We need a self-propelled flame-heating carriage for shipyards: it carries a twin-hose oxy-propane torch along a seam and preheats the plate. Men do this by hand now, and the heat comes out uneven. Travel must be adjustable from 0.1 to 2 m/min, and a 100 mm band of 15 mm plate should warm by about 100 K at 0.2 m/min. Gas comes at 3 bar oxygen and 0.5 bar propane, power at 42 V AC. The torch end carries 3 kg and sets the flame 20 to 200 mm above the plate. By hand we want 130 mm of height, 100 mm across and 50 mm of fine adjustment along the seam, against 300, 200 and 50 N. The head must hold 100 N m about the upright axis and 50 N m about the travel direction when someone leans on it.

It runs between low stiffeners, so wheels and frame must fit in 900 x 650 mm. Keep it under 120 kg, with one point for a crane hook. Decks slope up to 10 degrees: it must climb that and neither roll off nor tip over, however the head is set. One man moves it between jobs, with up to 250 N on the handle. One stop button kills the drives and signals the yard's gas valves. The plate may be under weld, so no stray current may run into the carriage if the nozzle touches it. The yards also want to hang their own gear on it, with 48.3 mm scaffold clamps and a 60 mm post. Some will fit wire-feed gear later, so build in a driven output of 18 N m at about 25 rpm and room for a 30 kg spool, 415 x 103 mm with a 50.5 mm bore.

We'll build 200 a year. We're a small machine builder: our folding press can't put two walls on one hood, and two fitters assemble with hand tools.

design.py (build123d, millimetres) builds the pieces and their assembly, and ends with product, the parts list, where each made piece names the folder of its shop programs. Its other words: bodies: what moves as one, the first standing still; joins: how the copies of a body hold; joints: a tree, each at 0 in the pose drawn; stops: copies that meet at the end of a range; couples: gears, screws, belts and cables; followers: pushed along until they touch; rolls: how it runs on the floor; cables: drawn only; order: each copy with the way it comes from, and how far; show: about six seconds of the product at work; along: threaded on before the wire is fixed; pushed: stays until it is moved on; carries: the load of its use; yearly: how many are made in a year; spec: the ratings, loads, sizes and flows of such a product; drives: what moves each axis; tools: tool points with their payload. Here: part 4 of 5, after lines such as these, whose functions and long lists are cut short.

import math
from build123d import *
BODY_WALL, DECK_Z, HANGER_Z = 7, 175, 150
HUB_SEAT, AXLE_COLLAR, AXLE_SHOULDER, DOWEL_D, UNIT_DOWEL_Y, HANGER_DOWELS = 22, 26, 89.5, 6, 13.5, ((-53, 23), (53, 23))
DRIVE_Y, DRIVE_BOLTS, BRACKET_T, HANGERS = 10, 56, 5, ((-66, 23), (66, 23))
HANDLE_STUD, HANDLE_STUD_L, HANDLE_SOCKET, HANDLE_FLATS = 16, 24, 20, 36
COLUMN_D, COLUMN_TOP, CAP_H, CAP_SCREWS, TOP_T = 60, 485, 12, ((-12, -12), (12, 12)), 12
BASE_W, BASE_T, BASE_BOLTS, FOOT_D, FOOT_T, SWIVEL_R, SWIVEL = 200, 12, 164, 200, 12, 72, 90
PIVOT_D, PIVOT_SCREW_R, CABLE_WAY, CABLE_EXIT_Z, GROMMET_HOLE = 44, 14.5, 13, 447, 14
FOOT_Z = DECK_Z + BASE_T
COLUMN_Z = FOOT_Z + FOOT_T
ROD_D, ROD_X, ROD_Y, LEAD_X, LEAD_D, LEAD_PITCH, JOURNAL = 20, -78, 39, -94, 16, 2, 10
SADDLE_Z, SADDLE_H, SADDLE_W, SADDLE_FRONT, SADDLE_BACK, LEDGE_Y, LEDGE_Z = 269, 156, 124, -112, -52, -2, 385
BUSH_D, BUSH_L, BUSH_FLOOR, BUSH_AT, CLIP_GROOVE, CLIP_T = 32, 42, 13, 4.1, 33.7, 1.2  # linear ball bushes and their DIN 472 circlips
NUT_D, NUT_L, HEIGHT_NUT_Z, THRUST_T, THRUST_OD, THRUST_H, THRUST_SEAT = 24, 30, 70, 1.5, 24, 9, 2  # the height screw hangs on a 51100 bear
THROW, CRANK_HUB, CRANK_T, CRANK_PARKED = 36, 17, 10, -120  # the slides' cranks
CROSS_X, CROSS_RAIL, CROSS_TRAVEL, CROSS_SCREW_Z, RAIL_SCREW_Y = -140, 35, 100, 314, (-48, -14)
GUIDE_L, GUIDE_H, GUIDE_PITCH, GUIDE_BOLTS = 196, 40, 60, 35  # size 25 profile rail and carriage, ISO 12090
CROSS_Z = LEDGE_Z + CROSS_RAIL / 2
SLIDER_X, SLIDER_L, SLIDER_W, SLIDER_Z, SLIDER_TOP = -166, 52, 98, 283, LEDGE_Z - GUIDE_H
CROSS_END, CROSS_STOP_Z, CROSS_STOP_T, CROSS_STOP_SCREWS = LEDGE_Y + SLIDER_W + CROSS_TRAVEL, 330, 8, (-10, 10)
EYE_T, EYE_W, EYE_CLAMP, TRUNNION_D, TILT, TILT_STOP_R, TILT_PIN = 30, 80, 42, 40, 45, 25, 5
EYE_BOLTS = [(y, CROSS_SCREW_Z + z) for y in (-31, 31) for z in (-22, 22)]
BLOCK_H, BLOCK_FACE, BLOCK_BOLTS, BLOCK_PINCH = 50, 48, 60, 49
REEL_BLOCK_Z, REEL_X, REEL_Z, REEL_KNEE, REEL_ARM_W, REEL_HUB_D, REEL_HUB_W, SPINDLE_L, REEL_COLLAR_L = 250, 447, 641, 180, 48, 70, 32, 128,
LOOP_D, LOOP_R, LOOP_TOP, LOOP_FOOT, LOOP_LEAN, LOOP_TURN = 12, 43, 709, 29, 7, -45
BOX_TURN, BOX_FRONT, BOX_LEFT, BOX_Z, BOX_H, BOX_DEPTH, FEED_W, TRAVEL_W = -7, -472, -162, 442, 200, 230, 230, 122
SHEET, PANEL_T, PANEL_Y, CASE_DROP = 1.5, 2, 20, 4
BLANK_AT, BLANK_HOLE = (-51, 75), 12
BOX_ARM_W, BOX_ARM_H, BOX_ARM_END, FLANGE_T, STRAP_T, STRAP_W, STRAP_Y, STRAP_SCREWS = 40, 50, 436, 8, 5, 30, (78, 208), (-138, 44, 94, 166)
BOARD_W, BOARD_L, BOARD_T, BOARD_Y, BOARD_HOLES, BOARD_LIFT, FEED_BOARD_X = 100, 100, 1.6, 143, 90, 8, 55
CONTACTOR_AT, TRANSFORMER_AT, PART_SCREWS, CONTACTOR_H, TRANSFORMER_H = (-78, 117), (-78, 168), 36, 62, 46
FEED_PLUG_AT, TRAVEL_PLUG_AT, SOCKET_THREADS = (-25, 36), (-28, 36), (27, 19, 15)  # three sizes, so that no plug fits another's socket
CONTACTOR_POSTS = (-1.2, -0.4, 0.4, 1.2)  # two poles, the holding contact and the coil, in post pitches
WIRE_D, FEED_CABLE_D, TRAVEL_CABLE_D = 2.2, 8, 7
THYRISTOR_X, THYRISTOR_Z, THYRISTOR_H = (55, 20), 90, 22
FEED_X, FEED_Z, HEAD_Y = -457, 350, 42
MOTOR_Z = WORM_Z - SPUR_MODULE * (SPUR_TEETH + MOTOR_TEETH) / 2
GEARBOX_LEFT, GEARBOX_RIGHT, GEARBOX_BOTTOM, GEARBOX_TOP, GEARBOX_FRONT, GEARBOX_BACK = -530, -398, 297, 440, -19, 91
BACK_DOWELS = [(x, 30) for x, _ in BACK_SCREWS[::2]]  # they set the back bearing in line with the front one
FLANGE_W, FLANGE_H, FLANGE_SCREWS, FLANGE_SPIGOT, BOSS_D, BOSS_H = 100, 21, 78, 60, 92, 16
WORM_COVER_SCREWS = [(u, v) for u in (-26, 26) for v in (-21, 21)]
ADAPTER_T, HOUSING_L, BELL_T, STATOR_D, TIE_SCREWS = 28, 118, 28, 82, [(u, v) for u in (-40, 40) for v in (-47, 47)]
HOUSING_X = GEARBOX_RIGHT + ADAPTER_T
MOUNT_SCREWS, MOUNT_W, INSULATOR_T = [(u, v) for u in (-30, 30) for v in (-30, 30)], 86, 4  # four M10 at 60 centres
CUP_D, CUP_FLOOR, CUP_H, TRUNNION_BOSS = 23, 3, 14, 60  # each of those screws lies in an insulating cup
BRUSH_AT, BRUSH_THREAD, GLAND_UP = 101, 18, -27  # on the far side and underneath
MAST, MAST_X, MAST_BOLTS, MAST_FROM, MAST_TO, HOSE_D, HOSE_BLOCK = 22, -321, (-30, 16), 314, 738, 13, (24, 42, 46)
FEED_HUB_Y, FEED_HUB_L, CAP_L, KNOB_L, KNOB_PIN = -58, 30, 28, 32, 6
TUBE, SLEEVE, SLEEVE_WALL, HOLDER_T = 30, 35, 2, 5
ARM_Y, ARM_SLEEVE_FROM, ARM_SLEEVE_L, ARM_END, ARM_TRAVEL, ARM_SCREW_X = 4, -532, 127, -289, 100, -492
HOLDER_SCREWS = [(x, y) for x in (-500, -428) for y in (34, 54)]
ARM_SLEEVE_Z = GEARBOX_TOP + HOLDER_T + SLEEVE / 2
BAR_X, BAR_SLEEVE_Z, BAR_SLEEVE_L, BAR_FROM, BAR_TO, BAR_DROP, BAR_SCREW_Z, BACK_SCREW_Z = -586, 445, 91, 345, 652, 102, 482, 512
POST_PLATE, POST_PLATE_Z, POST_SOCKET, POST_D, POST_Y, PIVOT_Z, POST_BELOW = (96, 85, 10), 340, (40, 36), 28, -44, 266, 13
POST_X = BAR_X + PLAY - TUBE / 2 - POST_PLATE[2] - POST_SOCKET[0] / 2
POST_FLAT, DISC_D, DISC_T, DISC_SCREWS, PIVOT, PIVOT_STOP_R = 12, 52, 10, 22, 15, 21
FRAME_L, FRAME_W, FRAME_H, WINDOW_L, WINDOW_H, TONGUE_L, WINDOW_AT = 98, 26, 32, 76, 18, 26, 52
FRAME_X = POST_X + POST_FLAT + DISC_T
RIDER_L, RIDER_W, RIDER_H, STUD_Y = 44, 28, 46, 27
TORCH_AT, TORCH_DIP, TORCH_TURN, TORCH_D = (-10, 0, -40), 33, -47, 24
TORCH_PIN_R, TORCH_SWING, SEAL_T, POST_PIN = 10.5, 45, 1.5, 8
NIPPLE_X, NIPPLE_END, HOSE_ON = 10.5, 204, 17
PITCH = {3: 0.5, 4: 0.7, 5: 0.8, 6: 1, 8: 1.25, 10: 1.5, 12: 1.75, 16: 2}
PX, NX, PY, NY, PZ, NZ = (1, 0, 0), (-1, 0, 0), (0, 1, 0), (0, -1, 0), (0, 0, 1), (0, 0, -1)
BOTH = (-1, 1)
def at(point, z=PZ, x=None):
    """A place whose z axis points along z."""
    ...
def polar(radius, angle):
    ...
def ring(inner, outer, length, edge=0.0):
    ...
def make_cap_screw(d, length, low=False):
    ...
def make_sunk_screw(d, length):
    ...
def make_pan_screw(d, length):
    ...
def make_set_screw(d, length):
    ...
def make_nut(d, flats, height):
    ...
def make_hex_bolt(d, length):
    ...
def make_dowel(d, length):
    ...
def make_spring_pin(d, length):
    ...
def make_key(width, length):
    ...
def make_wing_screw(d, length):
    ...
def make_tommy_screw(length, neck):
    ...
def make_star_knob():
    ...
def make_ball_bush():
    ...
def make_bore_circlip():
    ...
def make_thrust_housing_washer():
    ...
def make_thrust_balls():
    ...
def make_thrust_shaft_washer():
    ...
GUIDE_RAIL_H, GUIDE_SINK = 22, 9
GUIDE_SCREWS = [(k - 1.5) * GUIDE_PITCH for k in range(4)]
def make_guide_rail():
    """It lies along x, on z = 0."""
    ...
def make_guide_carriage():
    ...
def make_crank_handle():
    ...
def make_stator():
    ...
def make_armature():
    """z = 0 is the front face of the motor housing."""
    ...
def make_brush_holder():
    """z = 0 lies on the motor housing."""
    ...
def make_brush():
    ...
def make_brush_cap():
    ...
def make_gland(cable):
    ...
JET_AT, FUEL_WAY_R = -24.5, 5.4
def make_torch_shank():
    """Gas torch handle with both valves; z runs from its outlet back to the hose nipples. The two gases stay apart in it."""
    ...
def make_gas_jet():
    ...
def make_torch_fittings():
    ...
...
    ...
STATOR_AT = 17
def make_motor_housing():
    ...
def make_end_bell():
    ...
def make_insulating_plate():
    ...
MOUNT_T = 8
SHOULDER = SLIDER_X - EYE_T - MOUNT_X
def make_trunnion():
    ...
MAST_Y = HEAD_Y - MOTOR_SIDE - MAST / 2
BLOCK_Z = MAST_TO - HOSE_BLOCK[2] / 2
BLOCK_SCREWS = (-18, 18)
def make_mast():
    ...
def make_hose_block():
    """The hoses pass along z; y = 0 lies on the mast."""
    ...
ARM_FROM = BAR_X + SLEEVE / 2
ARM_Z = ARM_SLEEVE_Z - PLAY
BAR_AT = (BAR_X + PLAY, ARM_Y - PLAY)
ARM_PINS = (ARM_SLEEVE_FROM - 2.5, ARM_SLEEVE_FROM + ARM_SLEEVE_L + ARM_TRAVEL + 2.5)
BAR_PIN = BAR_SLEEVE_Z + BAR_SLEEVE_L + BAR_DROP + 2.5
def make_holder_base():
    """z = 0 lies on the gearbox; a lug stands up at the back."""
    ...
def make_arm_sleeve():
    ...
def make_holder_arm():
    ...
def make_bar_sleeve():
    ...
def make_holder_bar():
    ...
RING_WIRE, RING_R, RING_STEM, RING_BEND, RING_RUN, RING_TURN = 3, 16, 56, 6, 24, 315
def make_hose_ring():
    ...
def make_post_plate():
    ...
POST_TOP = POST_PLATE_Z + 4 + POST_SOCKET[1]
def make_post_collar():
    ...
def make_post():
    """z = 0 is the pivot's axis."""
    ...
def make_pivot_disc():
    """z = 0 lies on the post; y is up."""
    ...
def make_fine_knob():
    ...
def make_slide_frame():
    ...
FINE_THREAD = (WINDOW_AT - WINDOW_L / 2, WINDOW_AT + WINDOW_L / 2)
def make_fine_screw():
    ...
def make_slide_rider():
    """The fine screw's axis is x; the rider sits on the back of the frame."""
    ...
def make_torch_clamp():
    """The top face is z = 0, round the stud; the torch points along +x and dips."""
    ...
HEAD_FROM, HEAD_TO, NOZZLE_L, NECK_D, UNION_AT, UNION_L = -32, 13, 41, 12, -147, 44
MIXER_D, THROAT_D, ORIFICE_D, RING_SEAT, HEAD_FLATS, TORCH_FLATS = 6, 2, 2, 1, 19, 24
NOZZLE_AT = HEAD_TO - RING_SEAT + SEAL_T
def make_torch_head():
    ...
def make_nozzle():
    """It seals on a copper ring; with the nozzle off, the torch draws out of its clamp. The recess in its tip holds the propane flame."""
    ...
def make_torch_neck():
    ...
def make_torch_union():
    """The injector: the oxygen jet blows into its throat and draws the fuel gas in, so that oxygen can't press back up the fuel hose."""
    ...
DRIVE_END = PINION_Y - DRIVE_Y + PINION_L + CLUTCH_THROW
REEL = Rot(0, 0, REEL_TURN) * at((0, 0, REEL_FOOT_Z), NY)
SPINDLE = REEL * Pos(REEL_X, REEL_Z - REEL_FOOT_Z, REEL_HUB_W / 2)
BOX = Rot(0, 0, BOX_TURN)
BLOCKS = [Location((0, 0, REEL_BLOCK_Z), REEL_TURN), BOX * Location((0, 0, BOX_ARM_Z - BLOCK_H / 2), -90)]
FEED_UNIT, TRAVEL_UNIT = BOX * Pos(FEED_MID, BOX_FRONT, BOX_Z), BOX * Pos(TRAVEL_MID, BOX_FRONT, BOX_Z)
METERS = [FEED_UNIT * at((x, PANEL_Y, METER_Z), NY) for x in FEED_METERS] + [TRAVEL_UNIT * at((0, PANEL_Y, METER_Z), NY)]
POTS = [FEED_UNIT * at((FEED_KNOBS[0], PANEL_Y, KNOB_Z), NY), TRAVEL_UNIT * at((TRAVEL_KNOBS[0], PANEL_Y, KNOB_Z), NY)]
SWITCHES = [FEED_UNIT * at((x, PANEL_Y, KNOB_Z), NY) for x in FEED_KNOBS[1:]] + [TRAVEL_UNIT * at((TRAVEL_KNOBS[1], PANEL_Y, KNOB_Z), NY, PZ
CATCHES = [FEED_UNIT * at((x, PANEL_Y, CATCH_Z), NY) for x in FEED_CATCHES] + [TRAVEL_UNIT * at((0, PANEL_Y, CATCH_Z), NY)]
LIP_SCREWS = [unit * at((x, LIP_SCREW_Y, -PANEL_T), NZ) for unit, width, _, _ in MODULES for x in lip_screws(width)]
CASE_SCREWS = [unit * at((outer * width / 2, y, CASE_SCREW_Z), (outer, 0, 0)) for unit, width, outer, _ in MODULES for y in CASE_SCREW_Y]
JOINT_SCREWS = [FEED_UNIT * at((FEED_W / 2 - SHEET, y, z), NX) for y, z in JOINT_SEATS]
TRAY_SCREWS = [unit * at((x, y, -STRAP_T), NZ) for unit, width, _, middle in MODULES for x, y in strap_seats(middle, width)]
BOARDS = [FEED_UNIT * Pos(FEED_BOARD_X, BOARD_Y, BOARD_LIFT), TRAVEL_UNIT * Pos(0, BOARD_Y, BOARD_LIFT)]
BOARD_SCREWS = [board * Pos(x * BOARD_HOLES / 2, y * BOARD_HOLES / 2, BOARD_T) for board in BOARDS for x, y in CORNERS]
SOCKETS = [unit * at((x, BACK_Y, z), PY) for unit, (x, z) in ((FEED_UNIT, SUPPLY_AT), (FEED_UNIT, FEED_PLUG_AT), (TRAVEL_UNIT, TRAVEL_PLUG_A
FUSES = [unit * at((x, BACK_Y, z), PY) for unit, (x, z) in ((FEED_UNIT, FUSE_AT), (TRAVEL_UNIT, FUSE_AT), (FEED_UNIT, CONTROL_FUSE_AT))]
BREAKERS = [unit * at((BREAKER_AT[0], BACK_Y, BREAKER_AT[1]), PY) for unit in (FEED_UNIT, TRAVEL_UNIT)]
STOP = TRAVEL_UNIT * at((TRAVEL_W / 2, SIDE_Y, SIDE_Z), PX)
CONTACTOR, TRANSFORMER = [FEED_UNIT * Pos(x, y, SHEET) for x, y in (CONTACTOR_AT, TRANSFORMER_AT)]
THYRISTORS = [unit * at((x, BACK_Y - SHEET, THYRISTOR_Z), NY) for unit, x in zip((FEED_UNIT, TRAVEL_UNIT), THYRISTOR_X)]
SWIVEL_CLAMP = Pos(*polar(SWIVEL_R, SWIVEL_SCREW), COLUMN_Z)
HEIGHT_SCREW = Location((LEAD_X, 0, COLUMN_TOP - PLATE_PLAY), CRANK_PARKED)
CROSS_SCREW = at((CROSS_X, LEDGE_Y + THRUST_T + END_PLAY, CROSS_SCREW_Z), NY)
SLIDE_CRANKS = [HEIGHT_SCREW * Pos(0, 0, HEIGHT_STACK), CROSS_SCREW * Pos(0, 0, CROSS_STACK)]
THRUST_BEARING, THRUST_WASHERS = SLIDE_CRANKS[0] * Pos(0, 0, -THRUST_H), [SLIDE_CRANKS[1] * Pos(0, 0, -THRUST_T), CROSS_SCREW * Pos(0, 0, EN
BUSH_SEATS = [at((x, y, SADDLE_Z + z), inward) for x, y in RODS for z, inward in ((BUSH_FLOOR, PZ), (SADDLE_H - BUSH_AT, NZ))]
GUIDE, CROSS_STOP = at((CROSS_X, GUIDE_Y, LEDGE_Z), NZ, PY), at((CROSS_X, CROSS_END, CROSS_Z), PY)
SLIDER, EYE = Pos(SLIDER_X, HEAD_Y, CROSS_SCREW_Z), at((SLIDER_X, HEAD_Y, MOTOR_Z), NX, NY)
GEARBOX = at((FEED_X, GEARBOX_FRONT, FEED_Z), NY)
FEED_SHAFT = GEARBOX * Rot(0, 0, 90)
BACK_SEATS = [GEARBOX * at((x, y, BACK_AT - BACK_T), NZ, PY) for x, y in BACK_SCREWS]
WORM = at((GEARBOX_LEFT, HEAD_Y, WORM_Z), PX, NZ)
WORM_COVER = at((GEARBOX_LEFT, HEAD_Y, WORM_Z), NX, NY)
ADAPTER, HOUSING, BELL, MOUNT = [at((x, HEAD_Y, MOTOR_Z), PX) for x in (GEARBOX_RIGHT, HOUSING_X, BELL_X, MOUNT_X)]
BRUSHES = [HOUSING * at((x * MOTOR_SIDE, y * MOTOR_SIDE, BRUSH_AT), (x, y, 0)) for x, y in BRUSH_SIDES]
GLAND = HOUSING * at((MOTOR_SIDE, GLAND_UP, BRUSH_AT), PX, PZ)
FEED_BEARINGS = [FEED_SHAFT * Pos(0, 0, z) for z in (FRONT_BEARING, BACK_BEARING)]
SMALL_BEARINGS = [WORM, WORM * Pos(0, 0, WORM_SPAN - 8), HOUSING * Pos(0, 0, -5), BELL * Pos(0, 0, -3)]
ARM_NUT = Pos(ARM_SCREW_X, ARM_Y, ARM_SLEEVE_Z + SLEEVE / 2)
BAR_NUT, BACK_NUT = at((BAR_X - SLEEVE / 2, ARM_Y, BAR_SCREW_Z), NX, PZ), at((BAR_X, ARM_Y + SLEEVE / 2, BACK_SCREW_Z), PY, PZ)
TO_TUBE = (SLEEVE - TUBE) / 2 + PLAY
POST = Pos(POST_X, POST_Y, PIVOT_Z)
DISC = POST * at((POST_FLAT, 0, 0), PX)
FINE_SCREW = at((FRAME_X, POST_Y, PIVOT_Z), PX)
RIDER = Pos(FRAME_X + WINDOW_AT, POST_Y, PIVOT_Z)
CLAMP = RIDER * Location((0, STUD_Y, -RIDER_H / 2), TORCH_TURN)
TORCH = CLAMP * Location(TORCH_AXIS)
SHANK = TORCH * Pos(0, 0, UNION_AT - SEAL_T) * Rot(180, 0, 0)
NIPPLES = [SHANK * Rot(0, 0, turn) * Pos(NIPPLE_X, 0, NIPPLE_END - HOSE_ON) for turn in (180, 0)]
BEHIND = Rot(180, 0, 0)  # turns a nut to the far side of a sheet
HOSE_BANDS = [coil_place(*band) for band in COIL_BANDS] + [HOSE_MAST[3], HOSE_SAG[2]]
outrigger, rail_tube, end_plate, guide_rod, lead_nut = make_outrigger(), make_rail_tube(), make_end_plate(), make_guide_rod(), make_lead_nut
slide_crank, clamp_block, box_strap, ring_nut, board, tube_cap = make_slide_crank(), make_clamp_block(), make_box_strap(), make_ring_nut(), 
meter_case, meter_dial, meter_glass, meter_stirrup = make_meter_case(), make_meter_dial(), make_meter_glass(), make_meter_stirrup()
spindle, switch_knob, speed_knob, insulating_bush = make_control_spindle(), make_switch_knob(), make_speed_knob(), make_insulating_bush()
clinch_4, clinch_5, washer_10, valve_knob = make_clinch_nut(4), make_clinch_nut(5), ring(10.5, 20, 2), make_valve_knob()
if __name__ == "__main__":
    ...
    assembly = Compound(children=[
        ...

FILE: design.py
        Pos(0, 0, DECK_Z) * make_pivot_sleeve(),  # Pivot sleeve-1
        *[at((x, y, DECK_Z + PIVOT_UNDER), NZ) * make_cap_screw(6, 25) for x, y in PIVOT_SCREWS],  # Pivot screw
        Pos(0, 0, FOOT_Z) * make_column_foot(),  # Column foot-1
        SWIVEL_CLAMP * ring(10.5, 30, 2.5),  # Swivel washer-1
        SWIVEL_CLAMP * Location((0, 0, 2.5), -15) * make_tommy_screw(25, 18),  # Swivel clamp screw-1
        Pos(0, 0, COLUMN_Z) * make_column_tube(),  # Column tube-1
        Pos(0, 0, COLUMN_TOP - CAP_H) * make_column_cap(),  # Column cap-1
        *[Pos(x, y, COLUMN_Z) * guide_rod for x, y in RODS],  # Guide rod
        *[at((x, y, FOOT_Z + 0.14), NZ) * make_sunk_screw(8, 25) for x, y in RODS],  # Rod screw
        Pos(0, 0, COLUMN_TOP) * make_top_plate(),  # Top plate-1
        *[Pos(x, y, COLUMN_TOP + TOP_T) * make_cap_screw(8, 25) for x, y in RODS + list(CAP_SCREWS)],  # Top screw
        Location((0, 0, COLUMN_TOP + 2), LOOP_TURN) * make_lifting_loop(),  # Lifting loop-1
        Pos(0, 0, SADDLE_Z) * make_saddle(),  # Saddle-1
        *[place * make_ball_bush() for place in BUSH_SEATS],  # Ball bush
        *[place * Pos(0, 0, -CLIP_T) * make_bore_circlip() for place in BUSH_SEATS[1::2]],  # Bush circlip
        *[place * Pos(0, 0, BUSH_L) * make_bush_spacer() for place in BUSH_SEATS[::2]],  # Bush spacer
        HEIGHT_SCREW * make_height_screw(),  # Height screw-1
        CROSS_SCREW * make_cross_screw(),  # Cross screw-1
        *[place * lead_nut for place in (Pos(LEAD_X, 0, SADDLE_Z + HEIGHT_NUT_Z), at((CROSS_X, LEDGE_Y + 10, CROSS_SCREW_Z), PY))],  # Lead nut
        *[place * ring(JOURNAL + 0.1, 20, THRUST_T) for place in THRUST_WASHERS],  # Thrust washer
        THRUST_BEARING * make_thrust_housing_washer(),  # Thrust bearing housing washer-1
        THRUST_BEARING * make_thrust_balls(),  # Thrust bearing balls-1
        THRUST_BEARING * make_thrust_shaft_washer(),  # Thrust bearing shaft washer-1
        *[place * slide_crank for place in SLIDE_CRANKS],  # Slide crank
        *[place * Pos(0, THROW, CRANK_HUB + CRANK_T) * make_crank_handle() for place in SLIDE_CRANKS],  # Crank handle
        *[place * at((-12, 0, KNOB_PIN), PX) * make_spring_pin(3, 24) for place in SLIDE_CRANKS + [FINE_SCREW * Pos(0, 0, FRAME_L + 0.1)]],  # Knob pin
        Pos(CROSS_X, 0, LEDGE_Z) * make_cross_rail(),  # Cross rail-1
        *[Pos(CROSS_X, y, CROSS_Z + CROSS_RAIL / 2) * make_cap_screw(10, 50) for y in RAIL_SCREW_Y],  # Rail screw
        GUIDE * make_guide_rail(),  # Profile rail-1
        GUIDE * Pos(HEAD_Y - GUIDE_Y, 0, 0) * make_guide_carriage(),  # Rail carriage-1
        *[GUIDE * Pos(x, 0, GUIDE_RAIL_H - GUIDE_SINK) * make_cap_screw(6, 25) for x in GUIDE_SCREWS],  # Profile rail screw
        CROSS_STOP * make_cross_stop(),  # Cross stop-1
        *[CROSS_STOP * Pos(x, 0, CROSS_STOP_T) * make_sunk_screw(6, 20) for x in CROSS_STOP_SCREWS],  # Cross stop screw
        SLIDER * make_cross_slider(),  # Cross slider-1
        *[SLIDER * at((x, y, z + 9), NZ) * make_cap_screw(6, 60) for x, y, z in CARRIAGE_SCREWS],  # Slider screw
        EYE * make_tilt_eye(),  # Tilt eye-1
        *[at((SLIDER_X + SLIDER_L - 9, HEAD_Y + y, z), PX) * make_cap_screw(8, 55) for y, z in EYE_BOLTS],  # Eye screw
        EYE * at((47.5, 0, EYE_T / 2), PX) * make_set_screw(8, 30),  # Trunnion keeper-1
        EYE * at((EYE_W / 2, 0, EYE_T / 2), PX) * make_nut(8, 13, 4),  # Keeper nut-1
        EYE * at((-EYE_CLAMP, EYE_TOP, EYE_T / 2), PY, NX) * make_tommy_screw(55, 12),  # Tilt clamp screw-1
        *[place * clamp_block for place in BLOCKS],  # Clamp block
        *[place * at((-40, BLOCK_PINCH, BLOCK_H / 2), NX) * make_cap_screw(10, 60) for place in BLOCKS],  # Pinch screw
        REEL * make_reel_arm(),  # Reel arm-1
        *[BLOCKS[0] * at((BLOCK_FACE + REEL_FOOT_T, side * BLOCK_BOLTS / 2, BLOCK_H / 2), PX) * make_cap_screw(10, 30) for side in BOTH],  # Reel arm screw
        SPINDLE * make_reel_spindle(),  # Reel spindle-1
        SPINDLE * Pos(0, 0, 0.25) * make_reel_sleeve(),  # Reel sleeve-1
        SPINDLE * Pos(0, 0, SPINDLE_END - REEL_COLLAR_L) * make_reel_collar(),  # Reel collar-1
        SPINDLE * Pos(0, 0, SPINDLE_END) * make_reel_cap(),  # Reel cap-1
        SPINDLE * at((0, 0, -REEL_HUB_W), NZ) * ring(10.5, 28, 4),  # Spindle washer-1
        SPINDLE * at((0, 0, -REEL_HUB_W - 4), NZ) * make_cap_screw(10, 20),  # Spindle screw-1

        BOX * at((0, -BLOCK_FACE, BOX_ARM_Z), NY) * make_box_flange(),  # Box arm flange-1
        BOX * at((0, -ARM_START, BOX_ARM_Z), NY) * make_box_arm(),  # Box arm-1
        *[BOX * Pos(0, BOX_FRONT + y, BOX_Z - STRAP_T) * box_strap for y in STRAP_Y],  # Box strap
        *[BLOCKS[1] * at((ARM_START, side * BLOCK_BOLTS / 2, BLOCK_H / 2), PX) * make_cap_screw(10, 25) for side in BOTH],  # Box arm screw
        FEED_UNIT * make_feed_chassis(),  # Feed chassis-1
        TRAVEL_UNIT * make_travel_chassis(),  # Travel chassis-1
        FEED_UNIT * make_feed_back_plate(),  # Feed back plate-1
        TRAVEL_UNIT * make_travel_back_plate(),  # Travel back plate-1
        FEED_UNIT * Pos(FEED_W / 2, 0, 0) * make_partition(),  # Partition-1
        FEED_UNIT * make_feed_case(),  # Feed case-1
        TRAVEL_UNIT * make_travel_case(),  # Travel case-1
        FEED_UNIT * make_feed_panel(),  # Feed panel-1
        TRAVEL_UNIT * make_travel_panel(),  # Travel panel-1
        FEED_UNIT * at((BLANK_AT[0], PANEL_Y, BLANK_AT[1]), NY) * make_blanking_plug(),  # Blanking plug-1
        *[place * make_panel_catch() for place in CATCHES],  # Panel screw
        *[place * Pos(0, 0, -PANEL_T - SHEET) * BEHIND * clinch_4 for place in CATCHES],  # Panel nut
        *[place * make_pan_screw(4, 8) for place in LIP_SCREWS],  # Lip screw
        *[place * Pos(0, 0, -PANEL_T - SHEET) * BEHIND * clinch_4 for place in LIP_SCREWS],  # Lip nut
        *[place * make_pan_screw(4, 8) for place in CASE_SCREWS],  # Case screw
        *[place * Pos(0, 0, -2 * SHEET) * BEHIND * clinch_4 for place in CASE_SCREWS],  # Case nut
        *[place * make_pan_screw(5, 10) for place in JOINT_SCREWS],  # Joint screw
        *[place * Pos(0, 0, -3 * SHEET) * BEHIND * clinch_5 for place in JOINT_SCREWS],  # Joint nut
        *[place * make_pan_screw(5, 10) for place in TRAY_SCREWS],  # Strap screw
        *[place * Pos(0, 0, -STRAP_T - SHEET) * BEHIND * clinch_5 for place in TRAY_SCREWS],  # Strap nut
        *[place * meter_case for place in METERS],  # Meter case
        *[place * meter_dial for place in METERS],  # Meter dial
        *[place * meter_glass for place in METERS],  # Meter glass
        *[place * meter_stirrup for place in METERS],  # Meter stirrup
        *[place * at((0, 0, -50.75), NZ) * make_pan_screw(4, 8) for place in METERS],  # Meter screw
        *[place * make_control_body(24, POT_DEPTH, POT_TAGS) for place in POTS],  # Potentiometer body
        *[place * spindle for place in POTS],  # Potentiometer spindle
        *[place * make_nut(10, 16, 5) for place in POTS],  # Potentiometer nut
        *[place * speed_knob for place in POTS],  # Speed knob
        *[place * make_control_body(34, SWITCH_DEPTH, SWITCH_TAGS) for place in SWITCHES],  # Rotary switch body
        *[place * spindle for place in SWITCHES],  # Rotary switch spindle
        *[place * ring_nut for place in SWITCHES],  # Ring nut
        *[place * switch_knob for place in SWITCHES],  # Switch knob
        *[place * board for place in BOARDS],  # Regulator board
        *[place * Pos(0, 0, -BOARD_T - BOARD_LIFT) * ring(3, 4.2, BOARD_LIFT) for place in BOARD_SCREWS],  # Board standoff
        *[place * make_pan_screw(3, 6) for place in BOARD_SCREWS],  # Board screw
        CONTACTOR * make_chassis_part(CONTACTOR_H, CONTACTOR_POSTS),  # Contactor-1
        TRANSFORMER * make_chassis_part(TRANSFORMER_H, BOTH),  # Transformer-1
        *[FEED_UNIT * at((x, y, 0), NZ) * make_pan_screw(4, 8) for x, y in PART_SEATS],  # Part screw

        *[place * make_chassis_part(THYRISTOR_H, (-1, 0, 1)) for place in THYRISTORS],  # Thyristor module
        *[place * at((0, side * PART_SCREWS / 2, -SHEET), NZ) * make_pan_screw(4, 8) for place in THYRISTORS for side in BOTH],  # Thyristor screw
        SOCKETS[0] * make_connector_socket(0),  # Supply socket-1
        SOCKETS[1] * make_connector_socket(1),  # Socket-1
        SOCKETS[2] * make_connector_socket(2),  # Travel socket-1
        SOCKETS[0] * Pos(0, 0, -SHEET) * BEHIND * make_nut(SOCKET_THREADS[0], 32, 3),  # Supply socket nut-1
        SOCKETS[1] * Pos(0, 0, -SHEET) * BEHIND * make_nut(SOCKET_THREADS[1], 23, 3),  # Socket nut-1
        SOCKETS[2] * Pos(0, 0, -SHEET) * BEHIND * make_nut(SOCKET_THREADS[2], 19, 3),  # Travel socket nut-1
        SOCKETS[1] * make_connector_plug(1, FEED_CABLE_D),  # Plug-1
        SOCKETS[2] * make_connector_plug(2, TRAVEL_CABLE_D),  # Travel plug-1
        SOCKETS[0] * make_socket_cap(),  # Socket cap-1
        FUSES[0] * make_fuse_holder(),  # Fuse holder-1
        FUSES[1] * make_fuse_holder(),  # Travel fuse holder-1
        FUSES[2] * make_fuse_holder(),  # Control fuse holder-1
        *[place * Pos(0, 0, -SHEET) * BEHIND * make_nut(12, 15, 3) for place in FUSES],  # Fuse holder nut
        BREAKERS[0] * make_breaker(),  # Feed breaker-1
        BREAKERS[1] * make_breaker(),  # Travel breaker-1
        *[place * make_nut(10, 16, 5) for place in BREAKERS],  # Breaker nut
        STOP * make_stop_button(),  # Stop button-1
        STOP * Pos(0, 0, -SHEET) * BEHIND * make_nut(22, 27, 5),  # Stop button nut-1
        at((COLUMN_D / 2, 0, CABLE_EXIT_Z), NX) * make_grommet(9, 5.5),  # Column grommet-1
        Pos(0, 0, DECK_Z - 8) * ring(9, CABLE_WAY + 0.4, BASE_T + FOOT_T + 10, 0.5),  # Cable sleeve-1

        MOUNT * make_trunnion(),  # Trunnion-1
        MOUNT * Pos(-TILT_STOP_R, 0, SHOULDER - 19) * make_dowel(TILT_PIN, 24),  # Tilt stop pin-1
        MOUNT * Pos(0, 0, -INSULATOR_T) * make_insulating_plate(),  # Insulating plate-1
        *[MOUNT * Pos(u, v, MOUNT_T) * insulating_bush for u, v in MOUNT_SCREWS],  # Insulating bush
        *[MOUNT * Pos(u, v, MOUNT_T + CUP_FLOOR) * ring(10.5, 18, 1.6) for u, v in MOUNT_SCREWS],  # Mount washer
        *[MOUNT * Pos(u, v, MOUNT_T + CUP_FLOOR + 1.6) * make_cap_screw(10, 35, low=True) for u, v in MOUNT_SCREWS],  # Mount screw
        BELL * make_end_bell(),  # End bell-1
        HOUSING * make_motor_housing(),  # Motor housing-1
        ADAPTER * make_gear_adapter(),  # Gear adapter-1
        *[ADAPTER * Pos(u, v, -5) * make_dowel(5, 12) for u, v in DOWELS],  # Adapter dowel
        *[BELL * Pos(u, v, BELL_T - 7) * make_cap_screw(6, 180) for u, v in TIE_SCREWS],  # Tie screw
        HOUSING * Pos(0, 0, STATOR_AT) * make_stator(),  # Feed motor stator-1
        HOUSING * at((0, -STATOR_D / 2 - 10.04, STATOR_AT + 30), NY) * make_set_screw(6, 10),  # Stator set screw-1
        HOUSING * make_armature(),  # Feed motor armature-1
        *[place * make_brush_holder() for place in BRUSHES],  # Brush holder
        *[place * make_brush() for place in BRUSHES],  # Brush
        *[place * make_brush_cap() for place in BRUSHES],  # Brush cap
        GLAND * make_gland(FEED_CABLE_D),  # Motor gland-1
        at((HOUSING_X - 27, HEAD_Y, MOTOR_Z), PX, NZ) * make_motor_pinion(),  # Motor pinion-1
        *[place * ring(12, 17.1, 8) for place in SMALL_BEARINGS],  # Bearing 6001 inner ring
        *[place * ring(17.7, 28, 8, 0.3) for place in SMALL_BEARINGS],  # Bearing 6001 outer ring
        GEARBOX * make_gearbox(),  # Gearbox-1
        WORM * make_worm(),  # Worm-1
        WORM * Pos(0, 0, SPUR_AT) * make_spur_wheel(),  # Spur wheel-1
        WORM * Pos(3.2, 0, SPUR_AT + 1) * make_key(3, 8),  # Spur key-1
        WORM_COVER * make_worm_cover(),  # Worm cover-1
        *[WORM_COVER * Pos(u, v, 7.5) * make_cap_screw(5, 20) for u, v in WORM_COVER_SCREWS],  # Worm cover screw
        FEED_SHAFT * make_feed_shaft(),  # Feed shaft-1
        FEED_SHAFT * Pos(0, 0, GB_MID) * make_worm_wheel(),  # Worm wheel-1
        FEED_SHAFT * Pos(6.5, 0, WHEEL_KEY_AT[0]) * make_key(6, WHEEL_KEY_AT[1]),  # Worm wheel key-1
        FEED_SHAFT * Pos(0, 0, BACK_BEARING + 12) * make_wheel_spacer(),  # Wheel spacer-1
        *[place * ring(20, 27, 12) for place in FEED_BEARINGS],  # Bearing 6004 inner ring
        *[place * ring(27.6, 42, 12, 0.3) for place in FEED_BEARINGS],  # Bearing 6004 outer ring
        GEARBOX * make_bearing_flange(),  # Bearing flange-1
        *[GEARBOX * Pos(x, y, FLANGE_H - 7) * make_cap_screw(6, 25) for x, y in FLANGE_SEATS],  # Flange screw
        GEARBOX * Pos(0, 0, FLANGE_H + BOSS_H - 8) * ring(20, 35, 7, 0.3),  # Shaft seal-1
        GEARBOX * Pos(0, 0, BACK_AT) * make_back_gasket(),  # Back gasket-1
        GEARBOX * Pos(0, 0, BACK_AT) * make_back_cover(),  # Back cover-1
        *[GEARBOX * Pos(x, y, BACK_AT - 5.5) * make_dowel(5, 12) for x, y in BACK_DOWELS],  # Back dowel
        *[place * make_cap_screw(6, 20) for place in BACK_SEATS],  # Back screw
        FEED_SHAFT * Pos(0, 0, HUB_AT) * make_feed_hub(),  # Feed hub-1
        FEED_SHAFT * Pos(5.5, 0, HUB_KEY[0]) * make_key(6, HUB_KEY[1]),  # Feed hub key-1
        FEED_SHAFT * Pos(0, 0, HUB_AT + FEED_HUB_L) * make_feed_cap(),  # Feed cap-1
        Pos(MAST_X, MAST_Y, MAST_FROM) * make_mast(),  # Hose mast-1
        *[at((MAST_X, MAST_Y - MAST / 2, MOTOR_Z + v), NY) * washer_10 for v in MAST_BOLTS],  # Mast washer
        *[at((MAST_X, MAST_Y - MAST / 2 - 2, MOTOR_Z + v), NY) * make_hex_bolt(10, 40) for v in MAST_BOLTS],  # Mast bolt
        at((MAST_X - HOSE_BLOCK[0] / 2, MAST_Y - MAST / 2, BLOCK_Z), PX, PZ) * make_hose_block(),  # Hose block-1
        *[at((MAST_X, MAST_Y + MAST / 2, BLOCK_Z + v), PY) * make_cap_screw(4, 30) for v in BLOCK_SCREWS],  # Hose block screw

        Pos(0, 0, GEARBOX_TOP) * make_holder_base(),  # Holder base-1
        *[Pos(x, y, GEARBOX_TOP + HOLDER_T) * make_cap_screw(6, 16) for x, y in HOLDER_SCREWS],  # Holder screw
        at((ARM_SLEEVE_FROM, ARM_Y, ARM_SLEEVE_Z), PX) * make_arm_sleeve(),  # Arm sleeve-1
        at((ARM_FROM, ARM_Y, ARM_Z), PX) * make_holder_arm(),  # Holder arm-1
        Pos(BAR_X, ARM_Y, BAR_SLEEVE_Z) * make_bar_sleeve(),  # Bar sleeve-1
        Pos(*BAR_AT, BAR_FROM) * make_holder_bar(),  # Holder bar-1
        *[place * tube_cap for place in (at((ARM_END, ARM_Y, ARM_Z), PX), Pos(*BAR_AT, BAR_TO))],  # Tube cap
        *[at((x, y - TUBE / 2, z), PY) * make_spring_pin(5, 35) for x, y, z in [(x, ARM_Y, ARM_Z) for x in ARM_PINS] + [(*BAR_AT, BAR_PIN)]],  # Tube stop pin
        *[place * make_nut(8, 14, 6.5) for place in (ARM_NUT, BACK_NUT)],  # Weld nut M8
        BAR_NUT * make_nut(10, 17, 8),  # Weld nut M10-1
        *[place * Pos(0, 0, 16 - TO_TUBE) * make_wing_screw(8, 16) for place in (ARM_NUT * Rot(0, 0, 110), BACK_NUT)],  # Wing screw M8
        BAR_NUT * Pos(0, 0, 20 - TO_TUBE) * make_wing_screw(10, 20),  # Wing screw M10-1
        Pos(BAR_X - (SLEEVE + RING_WIRE) / 2, ARM_Y - 8, BAR_SLEEVE_Z + BAR_SLEEVE_L - 21) * make_hose_ring(),  # Hose ring-1
        at((POST_X + POST_SOCKET[0] / 2, BAR_AT[1] + TUBE / 2 - POST_PLATE[0], POST_PLATE_Z), PX) * make_post_plate(),  # Post plate-1
        Pos(POST_X, POST_Y, POST_TOP - POST_SOCKET[1]) * make_post_collar(),  # Post collar-1
        at((POST_X, POST_Y + POST_D / 2 + 6, POST_TOP - POST_SOCKET[1] / 2), PY) * make_set_screw(6, 6),  # Post set screw-1
        POST * make_post(),  # Post-1
        at((POST_X, POST_Y - POST_SOCKET[0] / 2, POST_TOP - POST_PIN), PY) * make_spring_pin(5, 40),  # Post pin-1
        POST * at((POST_FLAT - 9, 0, PIVOT_STOP_R), PX) * make_dowel(4, 12),  # Pivot stop pin-1
        POST * at((10 - POST_D / 2, 0, 0), NX) * make_cap_screw(8, 25),  # Pivot clamp screw-1
        DISC * make_pivot_disc(),  # Pivot disc-1
        *[DISC * at((0, side * DISC_SCREWS / 2, 0.1), NZ) * make_sunk_screw(5, 16) for side in BOTH],  # Disc screw
        Pos(FRAME_X, POST_Y, PIVOT_Z) * make_slide_frame(),  # Slide frame-1
        FINE_SCREW * make_fine_screw(),  # Fine screw-1
        FINE_SCREW * Pos(0, 0, FRAME_L + 0.1) * make_fine_knob(),  # Fine knob-1
        RIDER * make_slide_rider(),  # Slide rider-1
        RIDER * Pos(0, STUD_Y, RIDER_H / 2) * make_star_knob(),  # Star knob-1
        CLAMP * make_torch_clamp(),  # Torch clamp-1
        CLAMP * Pos(*polar(TORCH_PIN_R, -TORCH_TURN), -8) * make_spring_pin(4, 12),  # Torch pin-1
        TORCH * at((0, -TORCH_D / 2 - 6, -4), NY) * make_set_screw(6, 6),  # Torch set screw-1
        TORCH * make_torch_head(),  # Torch head-1
        TORCH * Pos(0, 0, HEAD_TO - RING_SEAT) * ring(12.2, 16, SEAL_T),  # Nozzle ring-1
        TORCH * Pos(0, 0, NOZZLE_AT) * make_nozzle(),  # Nozzle-1
        TORCH * Pos(0, 0, UNION_AT + UNION_L - 12) * make_torch_neck(),  # Torch neck-1
        TORCH * Pos(0, 0, UNION_AT) * make_torch_union(),  # Torch union-1
        TORCH * Pos(0, 0, UNION_AT - SEAL_T) * ring(16.2, 20, SEAL_T),  # Sealing ring-1
        SHANK * make_torch_shank(),  # Torch shank-1
        SHANK * at((0, 0, JET_AT), NZ) * make_gas_jet(),  # Oxygen jet-1
        SHANK * make_torch_fittings(),  # Torch hose fittings-1
        *[SHANK * place * valve_knob for place in (at((0, 14, 48), PY), at((-15, 0, 32), NX))],  # Torch valve knob
        *[place * ring(6.3, HOSE_D, HOSE_ON) for place in NIPPLES],  # Hose end
        *[place * Pos(0, 0, 3) * make_hose_clip() for place in NIPPLES],  # Hose clip
        *[place * make_hose_band() for place in HOSE_BANDS],  # Hose band
    ])


# ---------------------------------------------------------------- product
def made(name, material, finish, **more):
    return {name: {"folder": name.lower().replace(" ", "_"), "material": material, "finish": finish, **more}}


def bought(name, *pieces, **more):
    return {piece: {"bought": name, **more} for piece in pieces}


def thread(male, d, start, end, pitch=None):
    start, end = [p if isinstance(p, tuple) else (0, 0, p) for p in (start, end)]
    return {"male": male, "d": d, "pitch": pitch or PITCH[d], "from": start, "to": end}


def some(name, *numbers):
    return [f"{name}-{k}" for k in numbers]


def each(name, count):
    return some(name, *range(1, count + 1))


def one(*names):
    return [f"{name}-1" for name in names]


def spot(place, *point):
    return tuple((place * Pos(*point)).position)


def way(place, direction=PZ):
    return tuple(Vector(spot(place, *direction)) - place.position)


def put(copies, direction=None, travel=60, **more):
    copies = [copies] if isinstance(copies, str) else copies
    return {"put": [c if c[0] == "@" or c[-1].isdigit() and "-" in c else c + "-1" for c in copies], **({"from": direction, "travel": travel} if direction else {}), **more}


def group(name, *steps):
    return {"group": name, "steps": list(steps)}


def joint(name, kind, on, place, axis, span=None, **more):
    return {"name": name, "type": kind, "on": on, "moves": name, "at": place, "axis": axis, **({"range": span} if span else {}), **more}


S235, S355, C45, FREE_STEEL, DC01 = "mild steel S235", "structural steel S355", "steel C45", "free-cutting steel 11SMnPb30", "steel DC01"
ALU, CAST_ALU, BRASS, BRONZE = "aluminium 6061-T6", "aluminium A356", "brass C360", "phosphor bronze"
GREY, LIGHT, FRAME_GREY, ZINC = "#9c9e9b paint", "#d2d3ce paint", "#b4b5b1 paint", "zinc steel"

pieces = {
    **made("Carriage body", CAST_ALU, GREY), **made("Bottom cover", DC01, GREY), **made("Axle", C45, "steel"), **made("Wheel hub", ALU, "aluminium"),
    **made("Tyre", "rubber NBR", "#77787a rubber"), **made("Axle gear", C45, "steel"), **made("Clutch pinion", C45, "steel"), **made("Motor bracket", S235, ZINC),
    **made("Clutch shaft", S235, ZINC), **made("Clutch crank", S235, ZINC), **made("Clutch gate", S235, ZINC), **made("Clutch lever", S235, ZINC),
    **made("Post socket", ALU, FRAME_GREY), **made("Outrigger", S235, FRAME_GREY), **made("Crush sleeve", S235, FRAME_GREY), **made("Rail tube", S235, FRAME_GREY), **made("End plate", S235, FRAME_GREY),
    **made("Handle foot", S355, "#5c5e5d paint", threads=[thread(True, HANDLE_STUD, -HANDLE_STUD_L, -4)]), **made("Push handle", S355, "#5c5e5d paint"),
    **made("Base plate", S235, ZINC), **made("Pivot sleeve", BRASS, "brass"), **made("Column foot", S235, GREY), **made("Column tube", S235, GREY), **made("Column cap", S235, GREY),
    **made("Guide rod", "hardened shaft steel", "bright steel"), **made("Top plate", S235, ZINC), **made("Lifting loop", S355, ZINC),
    **made("Saddle", ALU, "aluminium"), **made("Bush spacer", ALU, "aluminium"), **made("Height screw", FREE_STEEL, "steel", threads=[thread(True, LEAD_D, -HEIGHT_THREAD, -9)]),
    **made("Cross screw", FREE_STEEL, "steel", threads=[thread(True, LEAD_D, -CROSS_THREAD, -9)]), **made("Lead nut", BRONZE, "bronze", threads=[thread(False, LEAD_D, 0, NUT_L - 10)]),
    **made("Slide crank", ALU, "aluminium"), **made("Cross rail", S235, ZINC), **made("Cross stop", S235, ZINC), **made("Cross slider", ALU, "aluminium"), **made("Tilt eye", ALU, "aluminium"),
    **made("Clamp block", ALU, "aluminium"), **made("Reel arm", CAST_ALU, FRAME_GREY), **made("Reel spindle", ALU, "aluminium", threads=[thread(False, 12, SPINDLE_END, SPINDLE_END - 20)]),
    **made("Reel sleeve", "acetal (POM)", "black plastic"), **made("Reel collar", "acetal (POM)", "black plastic"), **made("Reel cap", FREE_STEEL, ZINC, threads=[thread(True, 12, -16, -3.5)]),
    **made("Box arm flange", S235, FRAME_GREY), **made("Box arm", S235, FRAME_GREY), **made("Box strap", S235, FRAME_GREY),
    **made("Feed chassis", DC01, ZINC), **made("Travel chassis", DC01, ZINC), **made("Feed case", DC01, LIGHT), **made("Travel case", DC01, LIGHT),
    **made("Feed back plate", DC01, ZINC), **made("Travel back plate", DC01, ZINC), **made("Partition", DC01, LIGHT),
    **made("Feed panel", "aluminium 5052-H32", "#3e4042 anodised aluminium"), **made("Travel panel", "aluminium 5052-H32", "#3e4042 anodised aluminium"),
    **made("Ring nut", ALU, "aluminium", threads=[thread(False, 10, 0, 4, 0.75)]), **made("Regulator board", "FR4", "green"),
    **made("Trunnion", S235, ZINC), **made("Insulating plate", "phenolic laminate", "#5a3a22 plastic"), **made("Insulating bush", "phenolic laminate", "#5a3a22 plastic"),
    **made("End bell", ALU, LIGHT), **made("Motor housing", "aluminium 6063-T6", LIGHT), **made("Gear adapter", ALU, LIGHT), **made("Motor pinion", "alloy steel 42CrMo4", "steel"),
    **made("Gearbox", CAST_ALU, LIGHT), **made("Worm", "alloy steel 42CrMo4", "steel"), **made("Spur wheel", "alloy steel 42CrMo4", "steel"), **made("Worm cover", ALU, LIGHT),
    **made("Feed shaft", C45, "steel", threads=[thread(True, 12, HUB_AT + FEED_HUB_L + 2.5, HUB_AT + FEED_HUB_L - 1 + CAP_STUD)]),
    **made("Wheel spacer", FREE_STEEL, "steel"), **made("Bearing flange", ALU, LIGHT), **made("Back gasket", "card", "brown card"), **made("Back cover", ALU, LIGHT),
    **made("Feed hub", C45, ZINC), **made("Feed cap", ALU, "aluminium", threads=[thread(False, 12, 0, CAP_STUD + 2)]), **made("Hose mast", ALU, FRAME_GREY), **made("Hose block", "acetal (POM)", "white plastic"),
    **made("Holder base", S235, LIGHT), **made("Arm sleeve", S235, LIGHT), **made("Holder arm", S235, LIGHT), **made("Bar sleeve", S235, LIGHT), **made("Holder bar", S235, LIGHT),
    **made("Tube cap", S235, LIGHT), **made("Hose ring", S235, LIGHT), **made("Post plate", S235, LIGHT), **made("Post collar", S235, LIGHT), **made("Post", FREE_STEEL, ZINC),
    **made("Pivot disc", BRASS, "nickel"), **made("Slide frame", BRASS, "nickel"), **made("Fine screw", FREE_STEEL, "steel", threads=[thread(True, 10, FINE_THREAD[0] + 3, FINE_THREAD[1] - 0.5)]),
    **made("Fine knob", ALU, "aluminium"), **made("Slide rider", BRASS, "nickel", threads=[thread(False, 10, (-TONGUE_L / 2, 0, 0), (TONGUE_L / 2, 0, 0))]), **made("Torch clamp", BRASS, "nickel"),
    **made("Torch head", BRASS, "nickel", threads=[thread(False, 12, HEAD_TO - RING_SEAT, HEAD_TO - RING_SEAT - 17)]), **made("Nozzle", "copper", "nickel", threads=[thread(True, 12, -16, -3.5)]),
    **made("Torch neck", "brass C260", "nickel"), **made("Torch union", BRASS, "nickel"),

    **bought("ISO4762 M4x30", "Hose block screw"), **bought("ISO4762 M5x10", "Pinion screw"), **bought("ISO4762 M5x20", "Worm cover screw"), **bought("ISO4762 M6x60", "Slider screw"),
    **bought("ISO4762 M6x16", "Holder screw"), **bought("ISO4762 M6x20", "Back screw"), **bought("ISO4762 M6x25", "Pivot screw", "Flange screw", "Profile rail screw"),
    **bought("socket head tie bolt M6 x 180, grade 8.8", "Tie screw", material="bolt steel 23MnB4", finish="blackened steel", threads=[thread(True, 6, -156, -180)]),
    **bought("low-head socket screw DIN 7984 M10 x 35, grade 8.8", "Mount screw", material="bolt steel 23MnB4", finish=ZINC, threads=[thread(True, 10, -5, -35)]),
    **bought("small washer ISO 7092 M10", "Mount washer", material=S235, finish=ZINC),
    **bought("ISO4762 M8x16", "Wheel screw", "Gearmotor screw", "Bracket screw"), **bought("ISO4762 M8x25", "Top screw", "Pivot clamp screw"), **bought("ISO4762 M8x35", "Socket screw"),
    **bought("ISO4762 M8x55", "Eye screw"), **bought("ISO4762 M10x20", "Spindle screw"), **bought("ISO4762 M10x25", "Box arm screw"),
    **bought("ISO4762 M10x30", "Base screw", "Reel arm screw"), **bought("ISO4762 M10x35", "Bearing unit screw"), **bought("ISO4762 M10x50", "Rail screw"),
    **bought("ISO4762 M10x60", "Pinch screw"), **bought("ISO4017 M10x35", "Socket bolt"), **bought("ISO4017 M10x40", "Mast bolt"), **bought("ISO4017 M12x55", "Outrigger bolt"),
    **bought("ISO10642 M5x16", "Gate screw", "Disc screw"), **bought("ISO10642 M6x20", "Cross stop screw"), **bought("ISO10642 M8x25", "Rod screw"), **bought("ISO7045 M3x6", "Board screw"),
    **bought("ISO7045 M4x8", "Lip screw", "Case screw", "Meter screw", "Part screw", "Thyristor screw"), **bought("ISO7045 M5x10", "Joint screw", "Strap screw"),
    **bought("ISO7045 M5x12", "Cover screw"), **bought("ISO4026 M6x6", "Hub set screw", "Post set screw", "Torch set screw"), **bought("ISO4026 M6x10", "Stator set screw"),
    **bought("ISO4026 M8x30", "Trunnion keeper"), **bought("ISO4035 M8", "Plunger nut", "Keeper nut"), **bought("ISO4035 M10x0.75", "Potentiometer nut", "Breaker nut"), **bought("ISO7089 M10", "Bearing unit washer", "Mast washer"),
    **bought("CLINCH M4", "Panel nut", "Lip nut", "Case nut"), **bought("CLINCH M5", "Cover nut", "Joint nut", "Strap nut"), **bought("STANDOFF M3x8", "Board standoff"),
    **bought("ISO2338 5x12", "Adapter dowel", "Back dowel"), **bought("ISO2338 6x14", "Lever stop pin", "Bracket dowel"), **bought("ISO2338 6x20", "Bearing unit dowel"),
    **{name: {"bought": f"slotted spring pin ISO 8752 {size}, heavy duty", "material": "spring steel", "finish": "blackened steel"} for name, size in (
        ("Knob pin", "3 x 24"), ("Lever pin", "4 x 30"), ("Tube stop pin", "5 x 35"), ("Post pin", "5 x 40"), ("Torch pin", "4 x 12"))},
    **{name: {"bought": f"hardened dowel pin {size}, steel, ISO 8734", "material": "hardened steel, 60 HRC", "finish": "ground steel"} for name, size in (
        ("Pivot stop pin", "4 m6 x 12"), ("Tilt stop pin", "5 m6 x 24"), ("Crank pin", "8 m6 x 20"))},
    **bought("diamond locating pin, straight, shank 6 p6 x 6, head 5.95 x 14", "Bearing unit diamond pin", material="hardened steel, 60 HRC", finish="ground steel"),
    **bought("BEARING 6001", "Bearing 6001 inner ring", "Bearing 6001 outer ring"), **bought("BEARING 6004", "Bearing 6004 inner ring", "Bearing 6004 outer ring"),
    **{name: {"bought": f"parallel key DIN 6885 A {size}", "material": C45, "finish": "steel"} for name, size in (
        ("Wheel key", "5 x 5 x 22"), ("Sprocket key", "6 x 6 x 22"), ("Gear key", "6 x 6 x 28"), ("Feather key", "5 x 5 x 56"), ("Spur key", "3 x 3 x 8"),
        ("Worm wheel key", "6 x 6 x 28"), ("Feed hub key", "6 x 6 x 23"))},
    **bought("hardened thick washer DIN 6340 M8", "Wheel washer", material="steel C45", finish="blackened steel"),
    **bought("hardened thick washer DIN 6340 M10", "Spindle washer", material="steel C45", finish="blackened steel"),
    **bought("large washer ISO 7093 M10", "Swivel washer", material=S235, finish=ZINC),
    **bought("penny washer 5.3 x 20 x 1.5", "Pinion washer", material=S235, finish=ZINC),
    **bought("pillow block UCP204, shaft 20, 33.3 high, bolts 95 apart, with dowel holes", "Bearing unit housing", material="cast iron", finish="green paint", grams=500),
    **bought("pillow block UCP204, shaft 20, 33.3 high, bolts 95 apart, with dowel holes", "Bearing unit outer ring", material="bearing steel 100Cr6 with rubber seals", finish="bright steel", grams=88),
    **bought("pillow block UCP204, shaft 20, 33.3 high, bolts 95 apart, with dowel holes", "Bearing unit inner ring", material="bearing steel 100Cr6", finish="bright steel", grams=72),
    **bought("sprocket 06B-1, 15 teeth, bore 22, keyway 6", "Sprocket", material=C45, finish="steel", grams=128, threads=[thread(False, 6, (0, 17, 12.5), (0, HUB_SEAT / 2, 12.5))]),
    **bought("roller chain 06B-1, simplex, 108 pitches", "Chain", material="steel", finish="grey steel", grams=420),
    **bought("worm gear motor 42 V DC 2 A, wound field, 4000 rpm, 470:1, 12 N m", "Travel gearmotor case", material="aluminium A380", finish=GREY, grams=4600,
             threads=[thread(False, 8, (x * DRIVE_BOLTS / 2, 0, z * DRIVE_BOLTS / 2), (x * DRIVE_BOLTS / 2, -15, z * DRIVE_BOLTS / 2)) for x, z in CORNERS]),
    **bought("worm gear motor 42 V DC 2 A, wound field, 4000 rpm, 470:1, 12 N m", "Travel gearmotor shaft", material=C45, finish="steel", grams=300, threads=[thread(False, 5, DRIVE_END, DRIVE_END - 11)]),
    **bought("ball plunger M8 x 16, slot, steel, 15 to 30 N", "Ball plunger body", material="mild steel", finish="blackened steel", grams=4.8, threads=[thread(True, 8, -16, 0)]),
    **bought("ball plunger M8 x 16, slot, steel, 15 to 30 N", "Ball plunger ball", material="hardened steel", finish="hardened steel", grams=0.4),
    **bought("ball knob DIN 319, 32 with M8 x 10 stud", "Ball knob", material="bakelite", finish="black plastic", grams=28, threads=[thread(True, 8, 0, -10)]),
    **bought("right-angle scaffold clamp EN 74 for 48.3 tube, body", "Coupler body", material="steel", finish=GREY, grams=780),
    **bought("right-angle scaffold clamp EN 74 for 48.3 tube, flap", "Coupler flap", material="steel", finish=GREY, grams=200), **bought("RIVET 8x46", "Coupler rivet"),
    **bought("T-bolt M12 x 70 for a scaffold clamp", "Coupler bolt", material="steel", finish=ZINC, threads=[thread(True, 12, -25, -70)]),
    **bought("scaffold nut M12, 21 across flats", "Coupler nut", material="steel", finish=ZINC, threads=[thread(False, 12, 0, 14)]),
    **bought("rubber handle grip 22 x 122 with flange", "Grip", material="rubber NBR", finish="#4a4b4c rubber", grams=70),
    **bought("ratchet clamping lever M10 x 25 with ball-ended bar", "Swivel clamp screw", material=C45, finish=ZINC, threads=[thread(True, 10, 0, -25)]),
    **bought("ratchet clamping lever M10 x 55 with ball-ended bar", "Tilt clamp screw", material=C45, finish=ZINC, threads=[thread(True, 10, 0, -55)]),
    **bought("linear ball bush 20 x 32 x 42, standard, 882 N", "Ball bush", material="bearing steel", finish="bright steel", grams=87),
    **bought("bore circlip DIN 472 32 x 1.2, groove 33.7 x 1.3", "Bush circlip", material="spring steel", finish="blackened steel", grams=2.3, flexible=True),
    **{f"Thrust bearing {part}": {"bought": "thrust ball bearing 51100, 10 x 24 x 9", "material": "bearing steel", "finish": "bright steel", "grams": grams}
       for part, grams in (("housing washer", 7.4), ("balls", 5), ("shaft washer", 7.6))},
    **bought("profile rail and carriage 25, standard, 196 long, 26.5 kN", "Profile rail", material="bearing steel", finish="bright steel", grams=630),
    **bought("profile rail and carriage 25, standard, 196 long, 26.5 kN", "Rail carriage", material="bearing steel", finish="bright steel", grams=510,
             threads=[thread(False, 6, (x * GUIDE_BOLTS / 2, y * GUIDE_BOLTS / 2, GUIDE_H), (x * GUIDE_BOLTS / 2, y * GUIDE_BOLTS / 2, GUIDE_H - 8)) for x, y in CORNERS]),

    **bought("revolving handle 16 x 40 with M6 x 10 stud", "Crank handle", material="PA6 on a steel stud", finish="black plastic", grams=18, threads=[thread(True, 6, 0, -CRANK_T)]),
    **bought("throated worm wheel, module 1.5, 52 teeth, for a 21 mm single-start right-hand worm, bore 20, keyway 6", "Worm wheel", material=BRONZE, finish="bronze", grams=630),
    **bought("snap-in hole plug 12, flat head 15.5", "Blanking plug", material="PA6", finish="#56585a plastic", grams=0.6),
    **bought("PTFE-lined thrust washer 10 x 20 x 1.5", "Thrust washer", material="steel-backed bronze and PTFE", finish="bronze"),
    **bought("slotted panel screw M4 x 8", "Panel screw", material=BRASS, finish="nickel", threads=[thread(True, 4, 0, -8)]),
    **bought("moving-coil panel meter 72 x 72, 90 degree scale", "Meter case", material="bakelite", finish="#2c2d2e plastic", grams=170, threads=[thread(False, 4, -48, -39)]),
    **bought("moving-coil panel meter 72 x 72, 90 degree scale", "Meter dial", material="aluminium", finish="white paint", grams=8),
    **bought("moving-coil panel meter 72 x 72, 90 degree scale", "Meter glass", material="glass", finish="clear", grams=9),
    **bought("rear clamp for a 72 mm panel meter", "Meter stirrup", material=DC01, finish=ZINC),
    **bought("wire-wound potentiometer 24 mm, 22k linear, 2 W", "Potentiometer body", material="bakelite", finish="black plastic", grams=22, threads=[thread(True, 10, -PANEL_T, 6, 0.75)]),
    **bought("wire-wound potentiometer 24 mm, 22k linear, 2 W", "Potentiometer spindle", material=BRASS, finish="nickel", grams=6),
    **bought("rotary cam switch 16 A, 2-pole, 3 positions", "Rotary switch body", material="bakelite", finish="black plastic", grams=70, threads=[thread(True, 10, -PANEL_T, 6, 0.75)]),
    **bought("rotary cam switch 16 A, 2-pole, 3 positions", "Rotary switch spindle", material=BRASS, finish="nickel", grams=6),
    **bought("fluted push-on knob 33 x 25 for a 6 mm D shaft", "Speed knob", material="ABS", finish="#6e7071 plastic", grams=10),
    **bought("push-on bar knob 28 x 21 for a 6 mm D shaft", "Switch knob", material="ABS", finish="#56585a plastic", grams=6),
    **{name: {"bought": kind, "material": "bakelite", "finish": finish, "grams": grams,
              "threads": [thread(False, 4, (0, side * PART_SCREWS / 2, 0), (0, side * PART_SCREWS / 2, 9)) for side in BOTH]} for name, kind, finish, grams in (
        ("Contactor", "contactor 2-pole 25 A with auxiliary contact, coil 24 V AC", "grey plastic", 220),
        ("Thyristor module", "half-controlled bridge module: two thyristors, two diodes and a freewheel diode, 400 V 25 A, isolated base", "black plastic", 80),
        ("Transformer", "control transformer 42 V to 24 V, 10 VA", "black plastic", 330))},
    **{name: {"bought": f"keyed round panel {kind}", "material": "zinc", "finish": "nickel", "grams": grams, "threads": [thread(True, d, 0, -10, 1), thread(True, d, 2, 9, 1)]}
       for d, (name, kind, grams) in zip(SOCKET_THREADS, (("Supply socket", "inlet 28 mm, 7 pins, 250 V 25 A", 40), ("Socket", "socket 20 mm, 4 contacts, 250 V 15 A", 18),
                                                          ("Travel socket", "socket 16 mm, 4 contacts, 250 V 7 A", 10)))},
    **{name: {"bought": f"panel nut M{d} x 1", "material": BRASS, "finish": "nickel", "threads": [thread(False, d, 0, 3, 1)]}
       for d, name in zip(SOCKET_THREADS, ("Supply socket nut", "Socket nut", "Travel socket nut"))},
    **bought("keyed round cable plug 20 mm, 4 pins, 250 V 15 A", "Plug", material="zinc", finish="nickel", grams=28, threads=[thread(False, SOCKET_THREADS[1], 3, 9, 1)]),
    **bought("keyed round cable plug 16 mm, 4 pins, 250 V 7 A", "Travel plug", material="zinc", finish="nickel", grams=17, threads=[thread(False, SOCKET_THREADS[2], 3, 9, 1)]),
    **bought("screw-on dust cap M27 x 1", "Socket cap", material="zinc", finish="nickel", threads=[thread(False, SOCKET_THREADS[0], 3, 9, 1)]),
    **{name: {"bought": f"panel fuse holder 5 x 20 with {amps} A slow fuse", "material": "bakelite", "finish": "black plastic", "grams": 9, "threads": [thread(True, 12, 0, -12, 1)]}
       for name, amps in (("Fuse holder", 16), ("Travel fuse holder", 6.3), ("Control fuse holder", 0.4))},
    **{name: {"bought": f"push-to-reset thermal circuit breaker {amps} A, 48 V DC", "material": "bakelite", "finish": "black plastic", "grams": 12, "threads": [thread(True, 10, -SHEET, 8, 0.75)]}
       for name, amps in (("Feed breaker", 6), ("Travel breaker", 2.5))},
    **bought("panel nut M12 x 1", "Fuse holder nut", material=BRASS, finish="nickel", threads=[thread(False, 12, 0, 3, 1)]),
    **bought("latching emergency stop button 22 mm, 40 mm head, 2 NC, 10 A", "Stop button", material="PA6", finish="red plastic", grams=45, threads=[thread(True, 22, 0, -14, 1)]),
    **bought("panel nut M22 x 1", "Stop button nut", material=BRASS, finish="nickel", threads=[thread(False, 22, 0, 5, 1)]),
    **bought("push-in rubber grommet for a 14 hole, bore 9", "Column grommet", material="rubber NBR", finish="black rubber"),
    **bought("rubber cable sleeve for a 13 hole, bore 9, 34 long", "Cable sleeve", material="rubber NBR", finish="black rubber"),
    **bought("DC motor kit 42 V 5 A 150 W, four-pole wound field, 4000 rpm", "Feed motor stator", material="electrical steel M400-50A", finish="grey steel", grams=1350),
    **bought("DC motor kit 42 V 5 A 150 W, four-pole wound field, 4000 rpm", "Feed motor armature", material="electrical steel M400-50A", finish="copper", grams=1150),
    **bought("cartridge brush holder M18 x 1 with carbon brush 6 x 10 and cap, 10 A", "Brush holder", material="bakelite", finish="brown plastic", grams=16, threads=[thread(True, BRUSH_THREAD, 0, -16, 1)]),
    **bought("cartridge brush holder M18 x 1 with carbon brush 6 x 10 and cap, 10 A", "Brush", material="carbon", finish="black", grams=4),
    **bought("cartridge brush holder M18 x 1 with carbon brush 6 x 10 and cap, 10 A", "Brush cap", material="bakelite", finish="black plastic", grams=3), **bought("GLAND M16", "Motor gland"),
    **bought("radial shaft seal 20 x 35 x 7 NBR", "Shaft seal", material="rubber NBR", finish="black rubber", grams=9),
    **bought("hexagon weld nut DIN 929 M8", "Weld nut M8", material=S235, finish=LIGHT, threads=[thread(False, 8, 0, 6.5)]),
    **bought("hexagon weld nut DIN 929 M10", "Weld nut M10", material=S235, finish=LIGHT, threads=[thread(False, 10, 0, 8)]),
    **bought("wing screw M8 x 16, DIN 316, zinc steel", "Wing screw M8", material="steel", finish=ZINC, threads=[thread(True, 8, 0, -16)]),
    **bought("wing screw M10 x 20, DIN 316, zinc steel", "Wing screw M10", material="steel", finish=ZINC, threads=[thread(True, 10, 0, -20)]),
    **bought("star knob 50, M10 x 60 stud, DIN 6336", "Star knob", material="bakelite", finish="black plastic", grams=65, threads=[thread(True, 10, 0, -60)]),
    **bought("gas torch shank with two valves, and non-return valves in its hose nipples", "Torch shank", material="brass CW617N", finish="#303133 paint", grams=420,
             threads=[thread(True, 16, 0, -18), thread(False, 6, JET_AT, JET_AT + 5.5, 0.75)]),
    **bought("gas jet M6x0.75, 0.72 mm", "Oxygen jet", material=BRASS, finish="brass", grams=1.6, threads=[thread(True, 6, 0, -4.5, 0.75)]),
    **bought("gas torch shank with two valves, and non-return valves in its hose nipples", "Torch hose fittings", material="brass CW617N", finish="nickel", grams=90),
    **bought("copper sealing ring DIN 7603 A 16 x 20 x 1.5", "Sealing ring", material="copper", finish="copper"),
    **bought("copper sealing ring DIN 7603 A 12 x 16 x 1.5", "Nozzle ring", material="copper", finish="copper"),
    **bought("gas hose 6.3 x 13, ISO 3821", "Hose end", material="rubber NBR", finish="#b9b9b4 rubber"),  # the stretch of each hose that lies on its nipple; the rest is under cables
    **bought("worm-drive hose clip 10-16 x 9, DIN 3017", "Hose clip", material="steel", finish=ZINC),
    **bought("twin hose band 2 x 13", "Hose band", material="aluminium", finish="aluminium", flexible=True),
    **bought("gas torch shank with two valves, and non-return valves in its hose nipples", "Torch valve knob", material=ALU, finish="aluminium", grams=18),
}

CONTROLS = [(f"speed knob {k}", place, "Potentiometer", "Speed knob", k, [-135, 135]) for k, place in enumerate(POTS, 1)] + [
    (f"switch {k}", place, "Rotary switch", "Switch knob", k, [-45, 45] if k < 4 else [-90, 0]) for k, place in enumerate(SWITCHES, 1)]
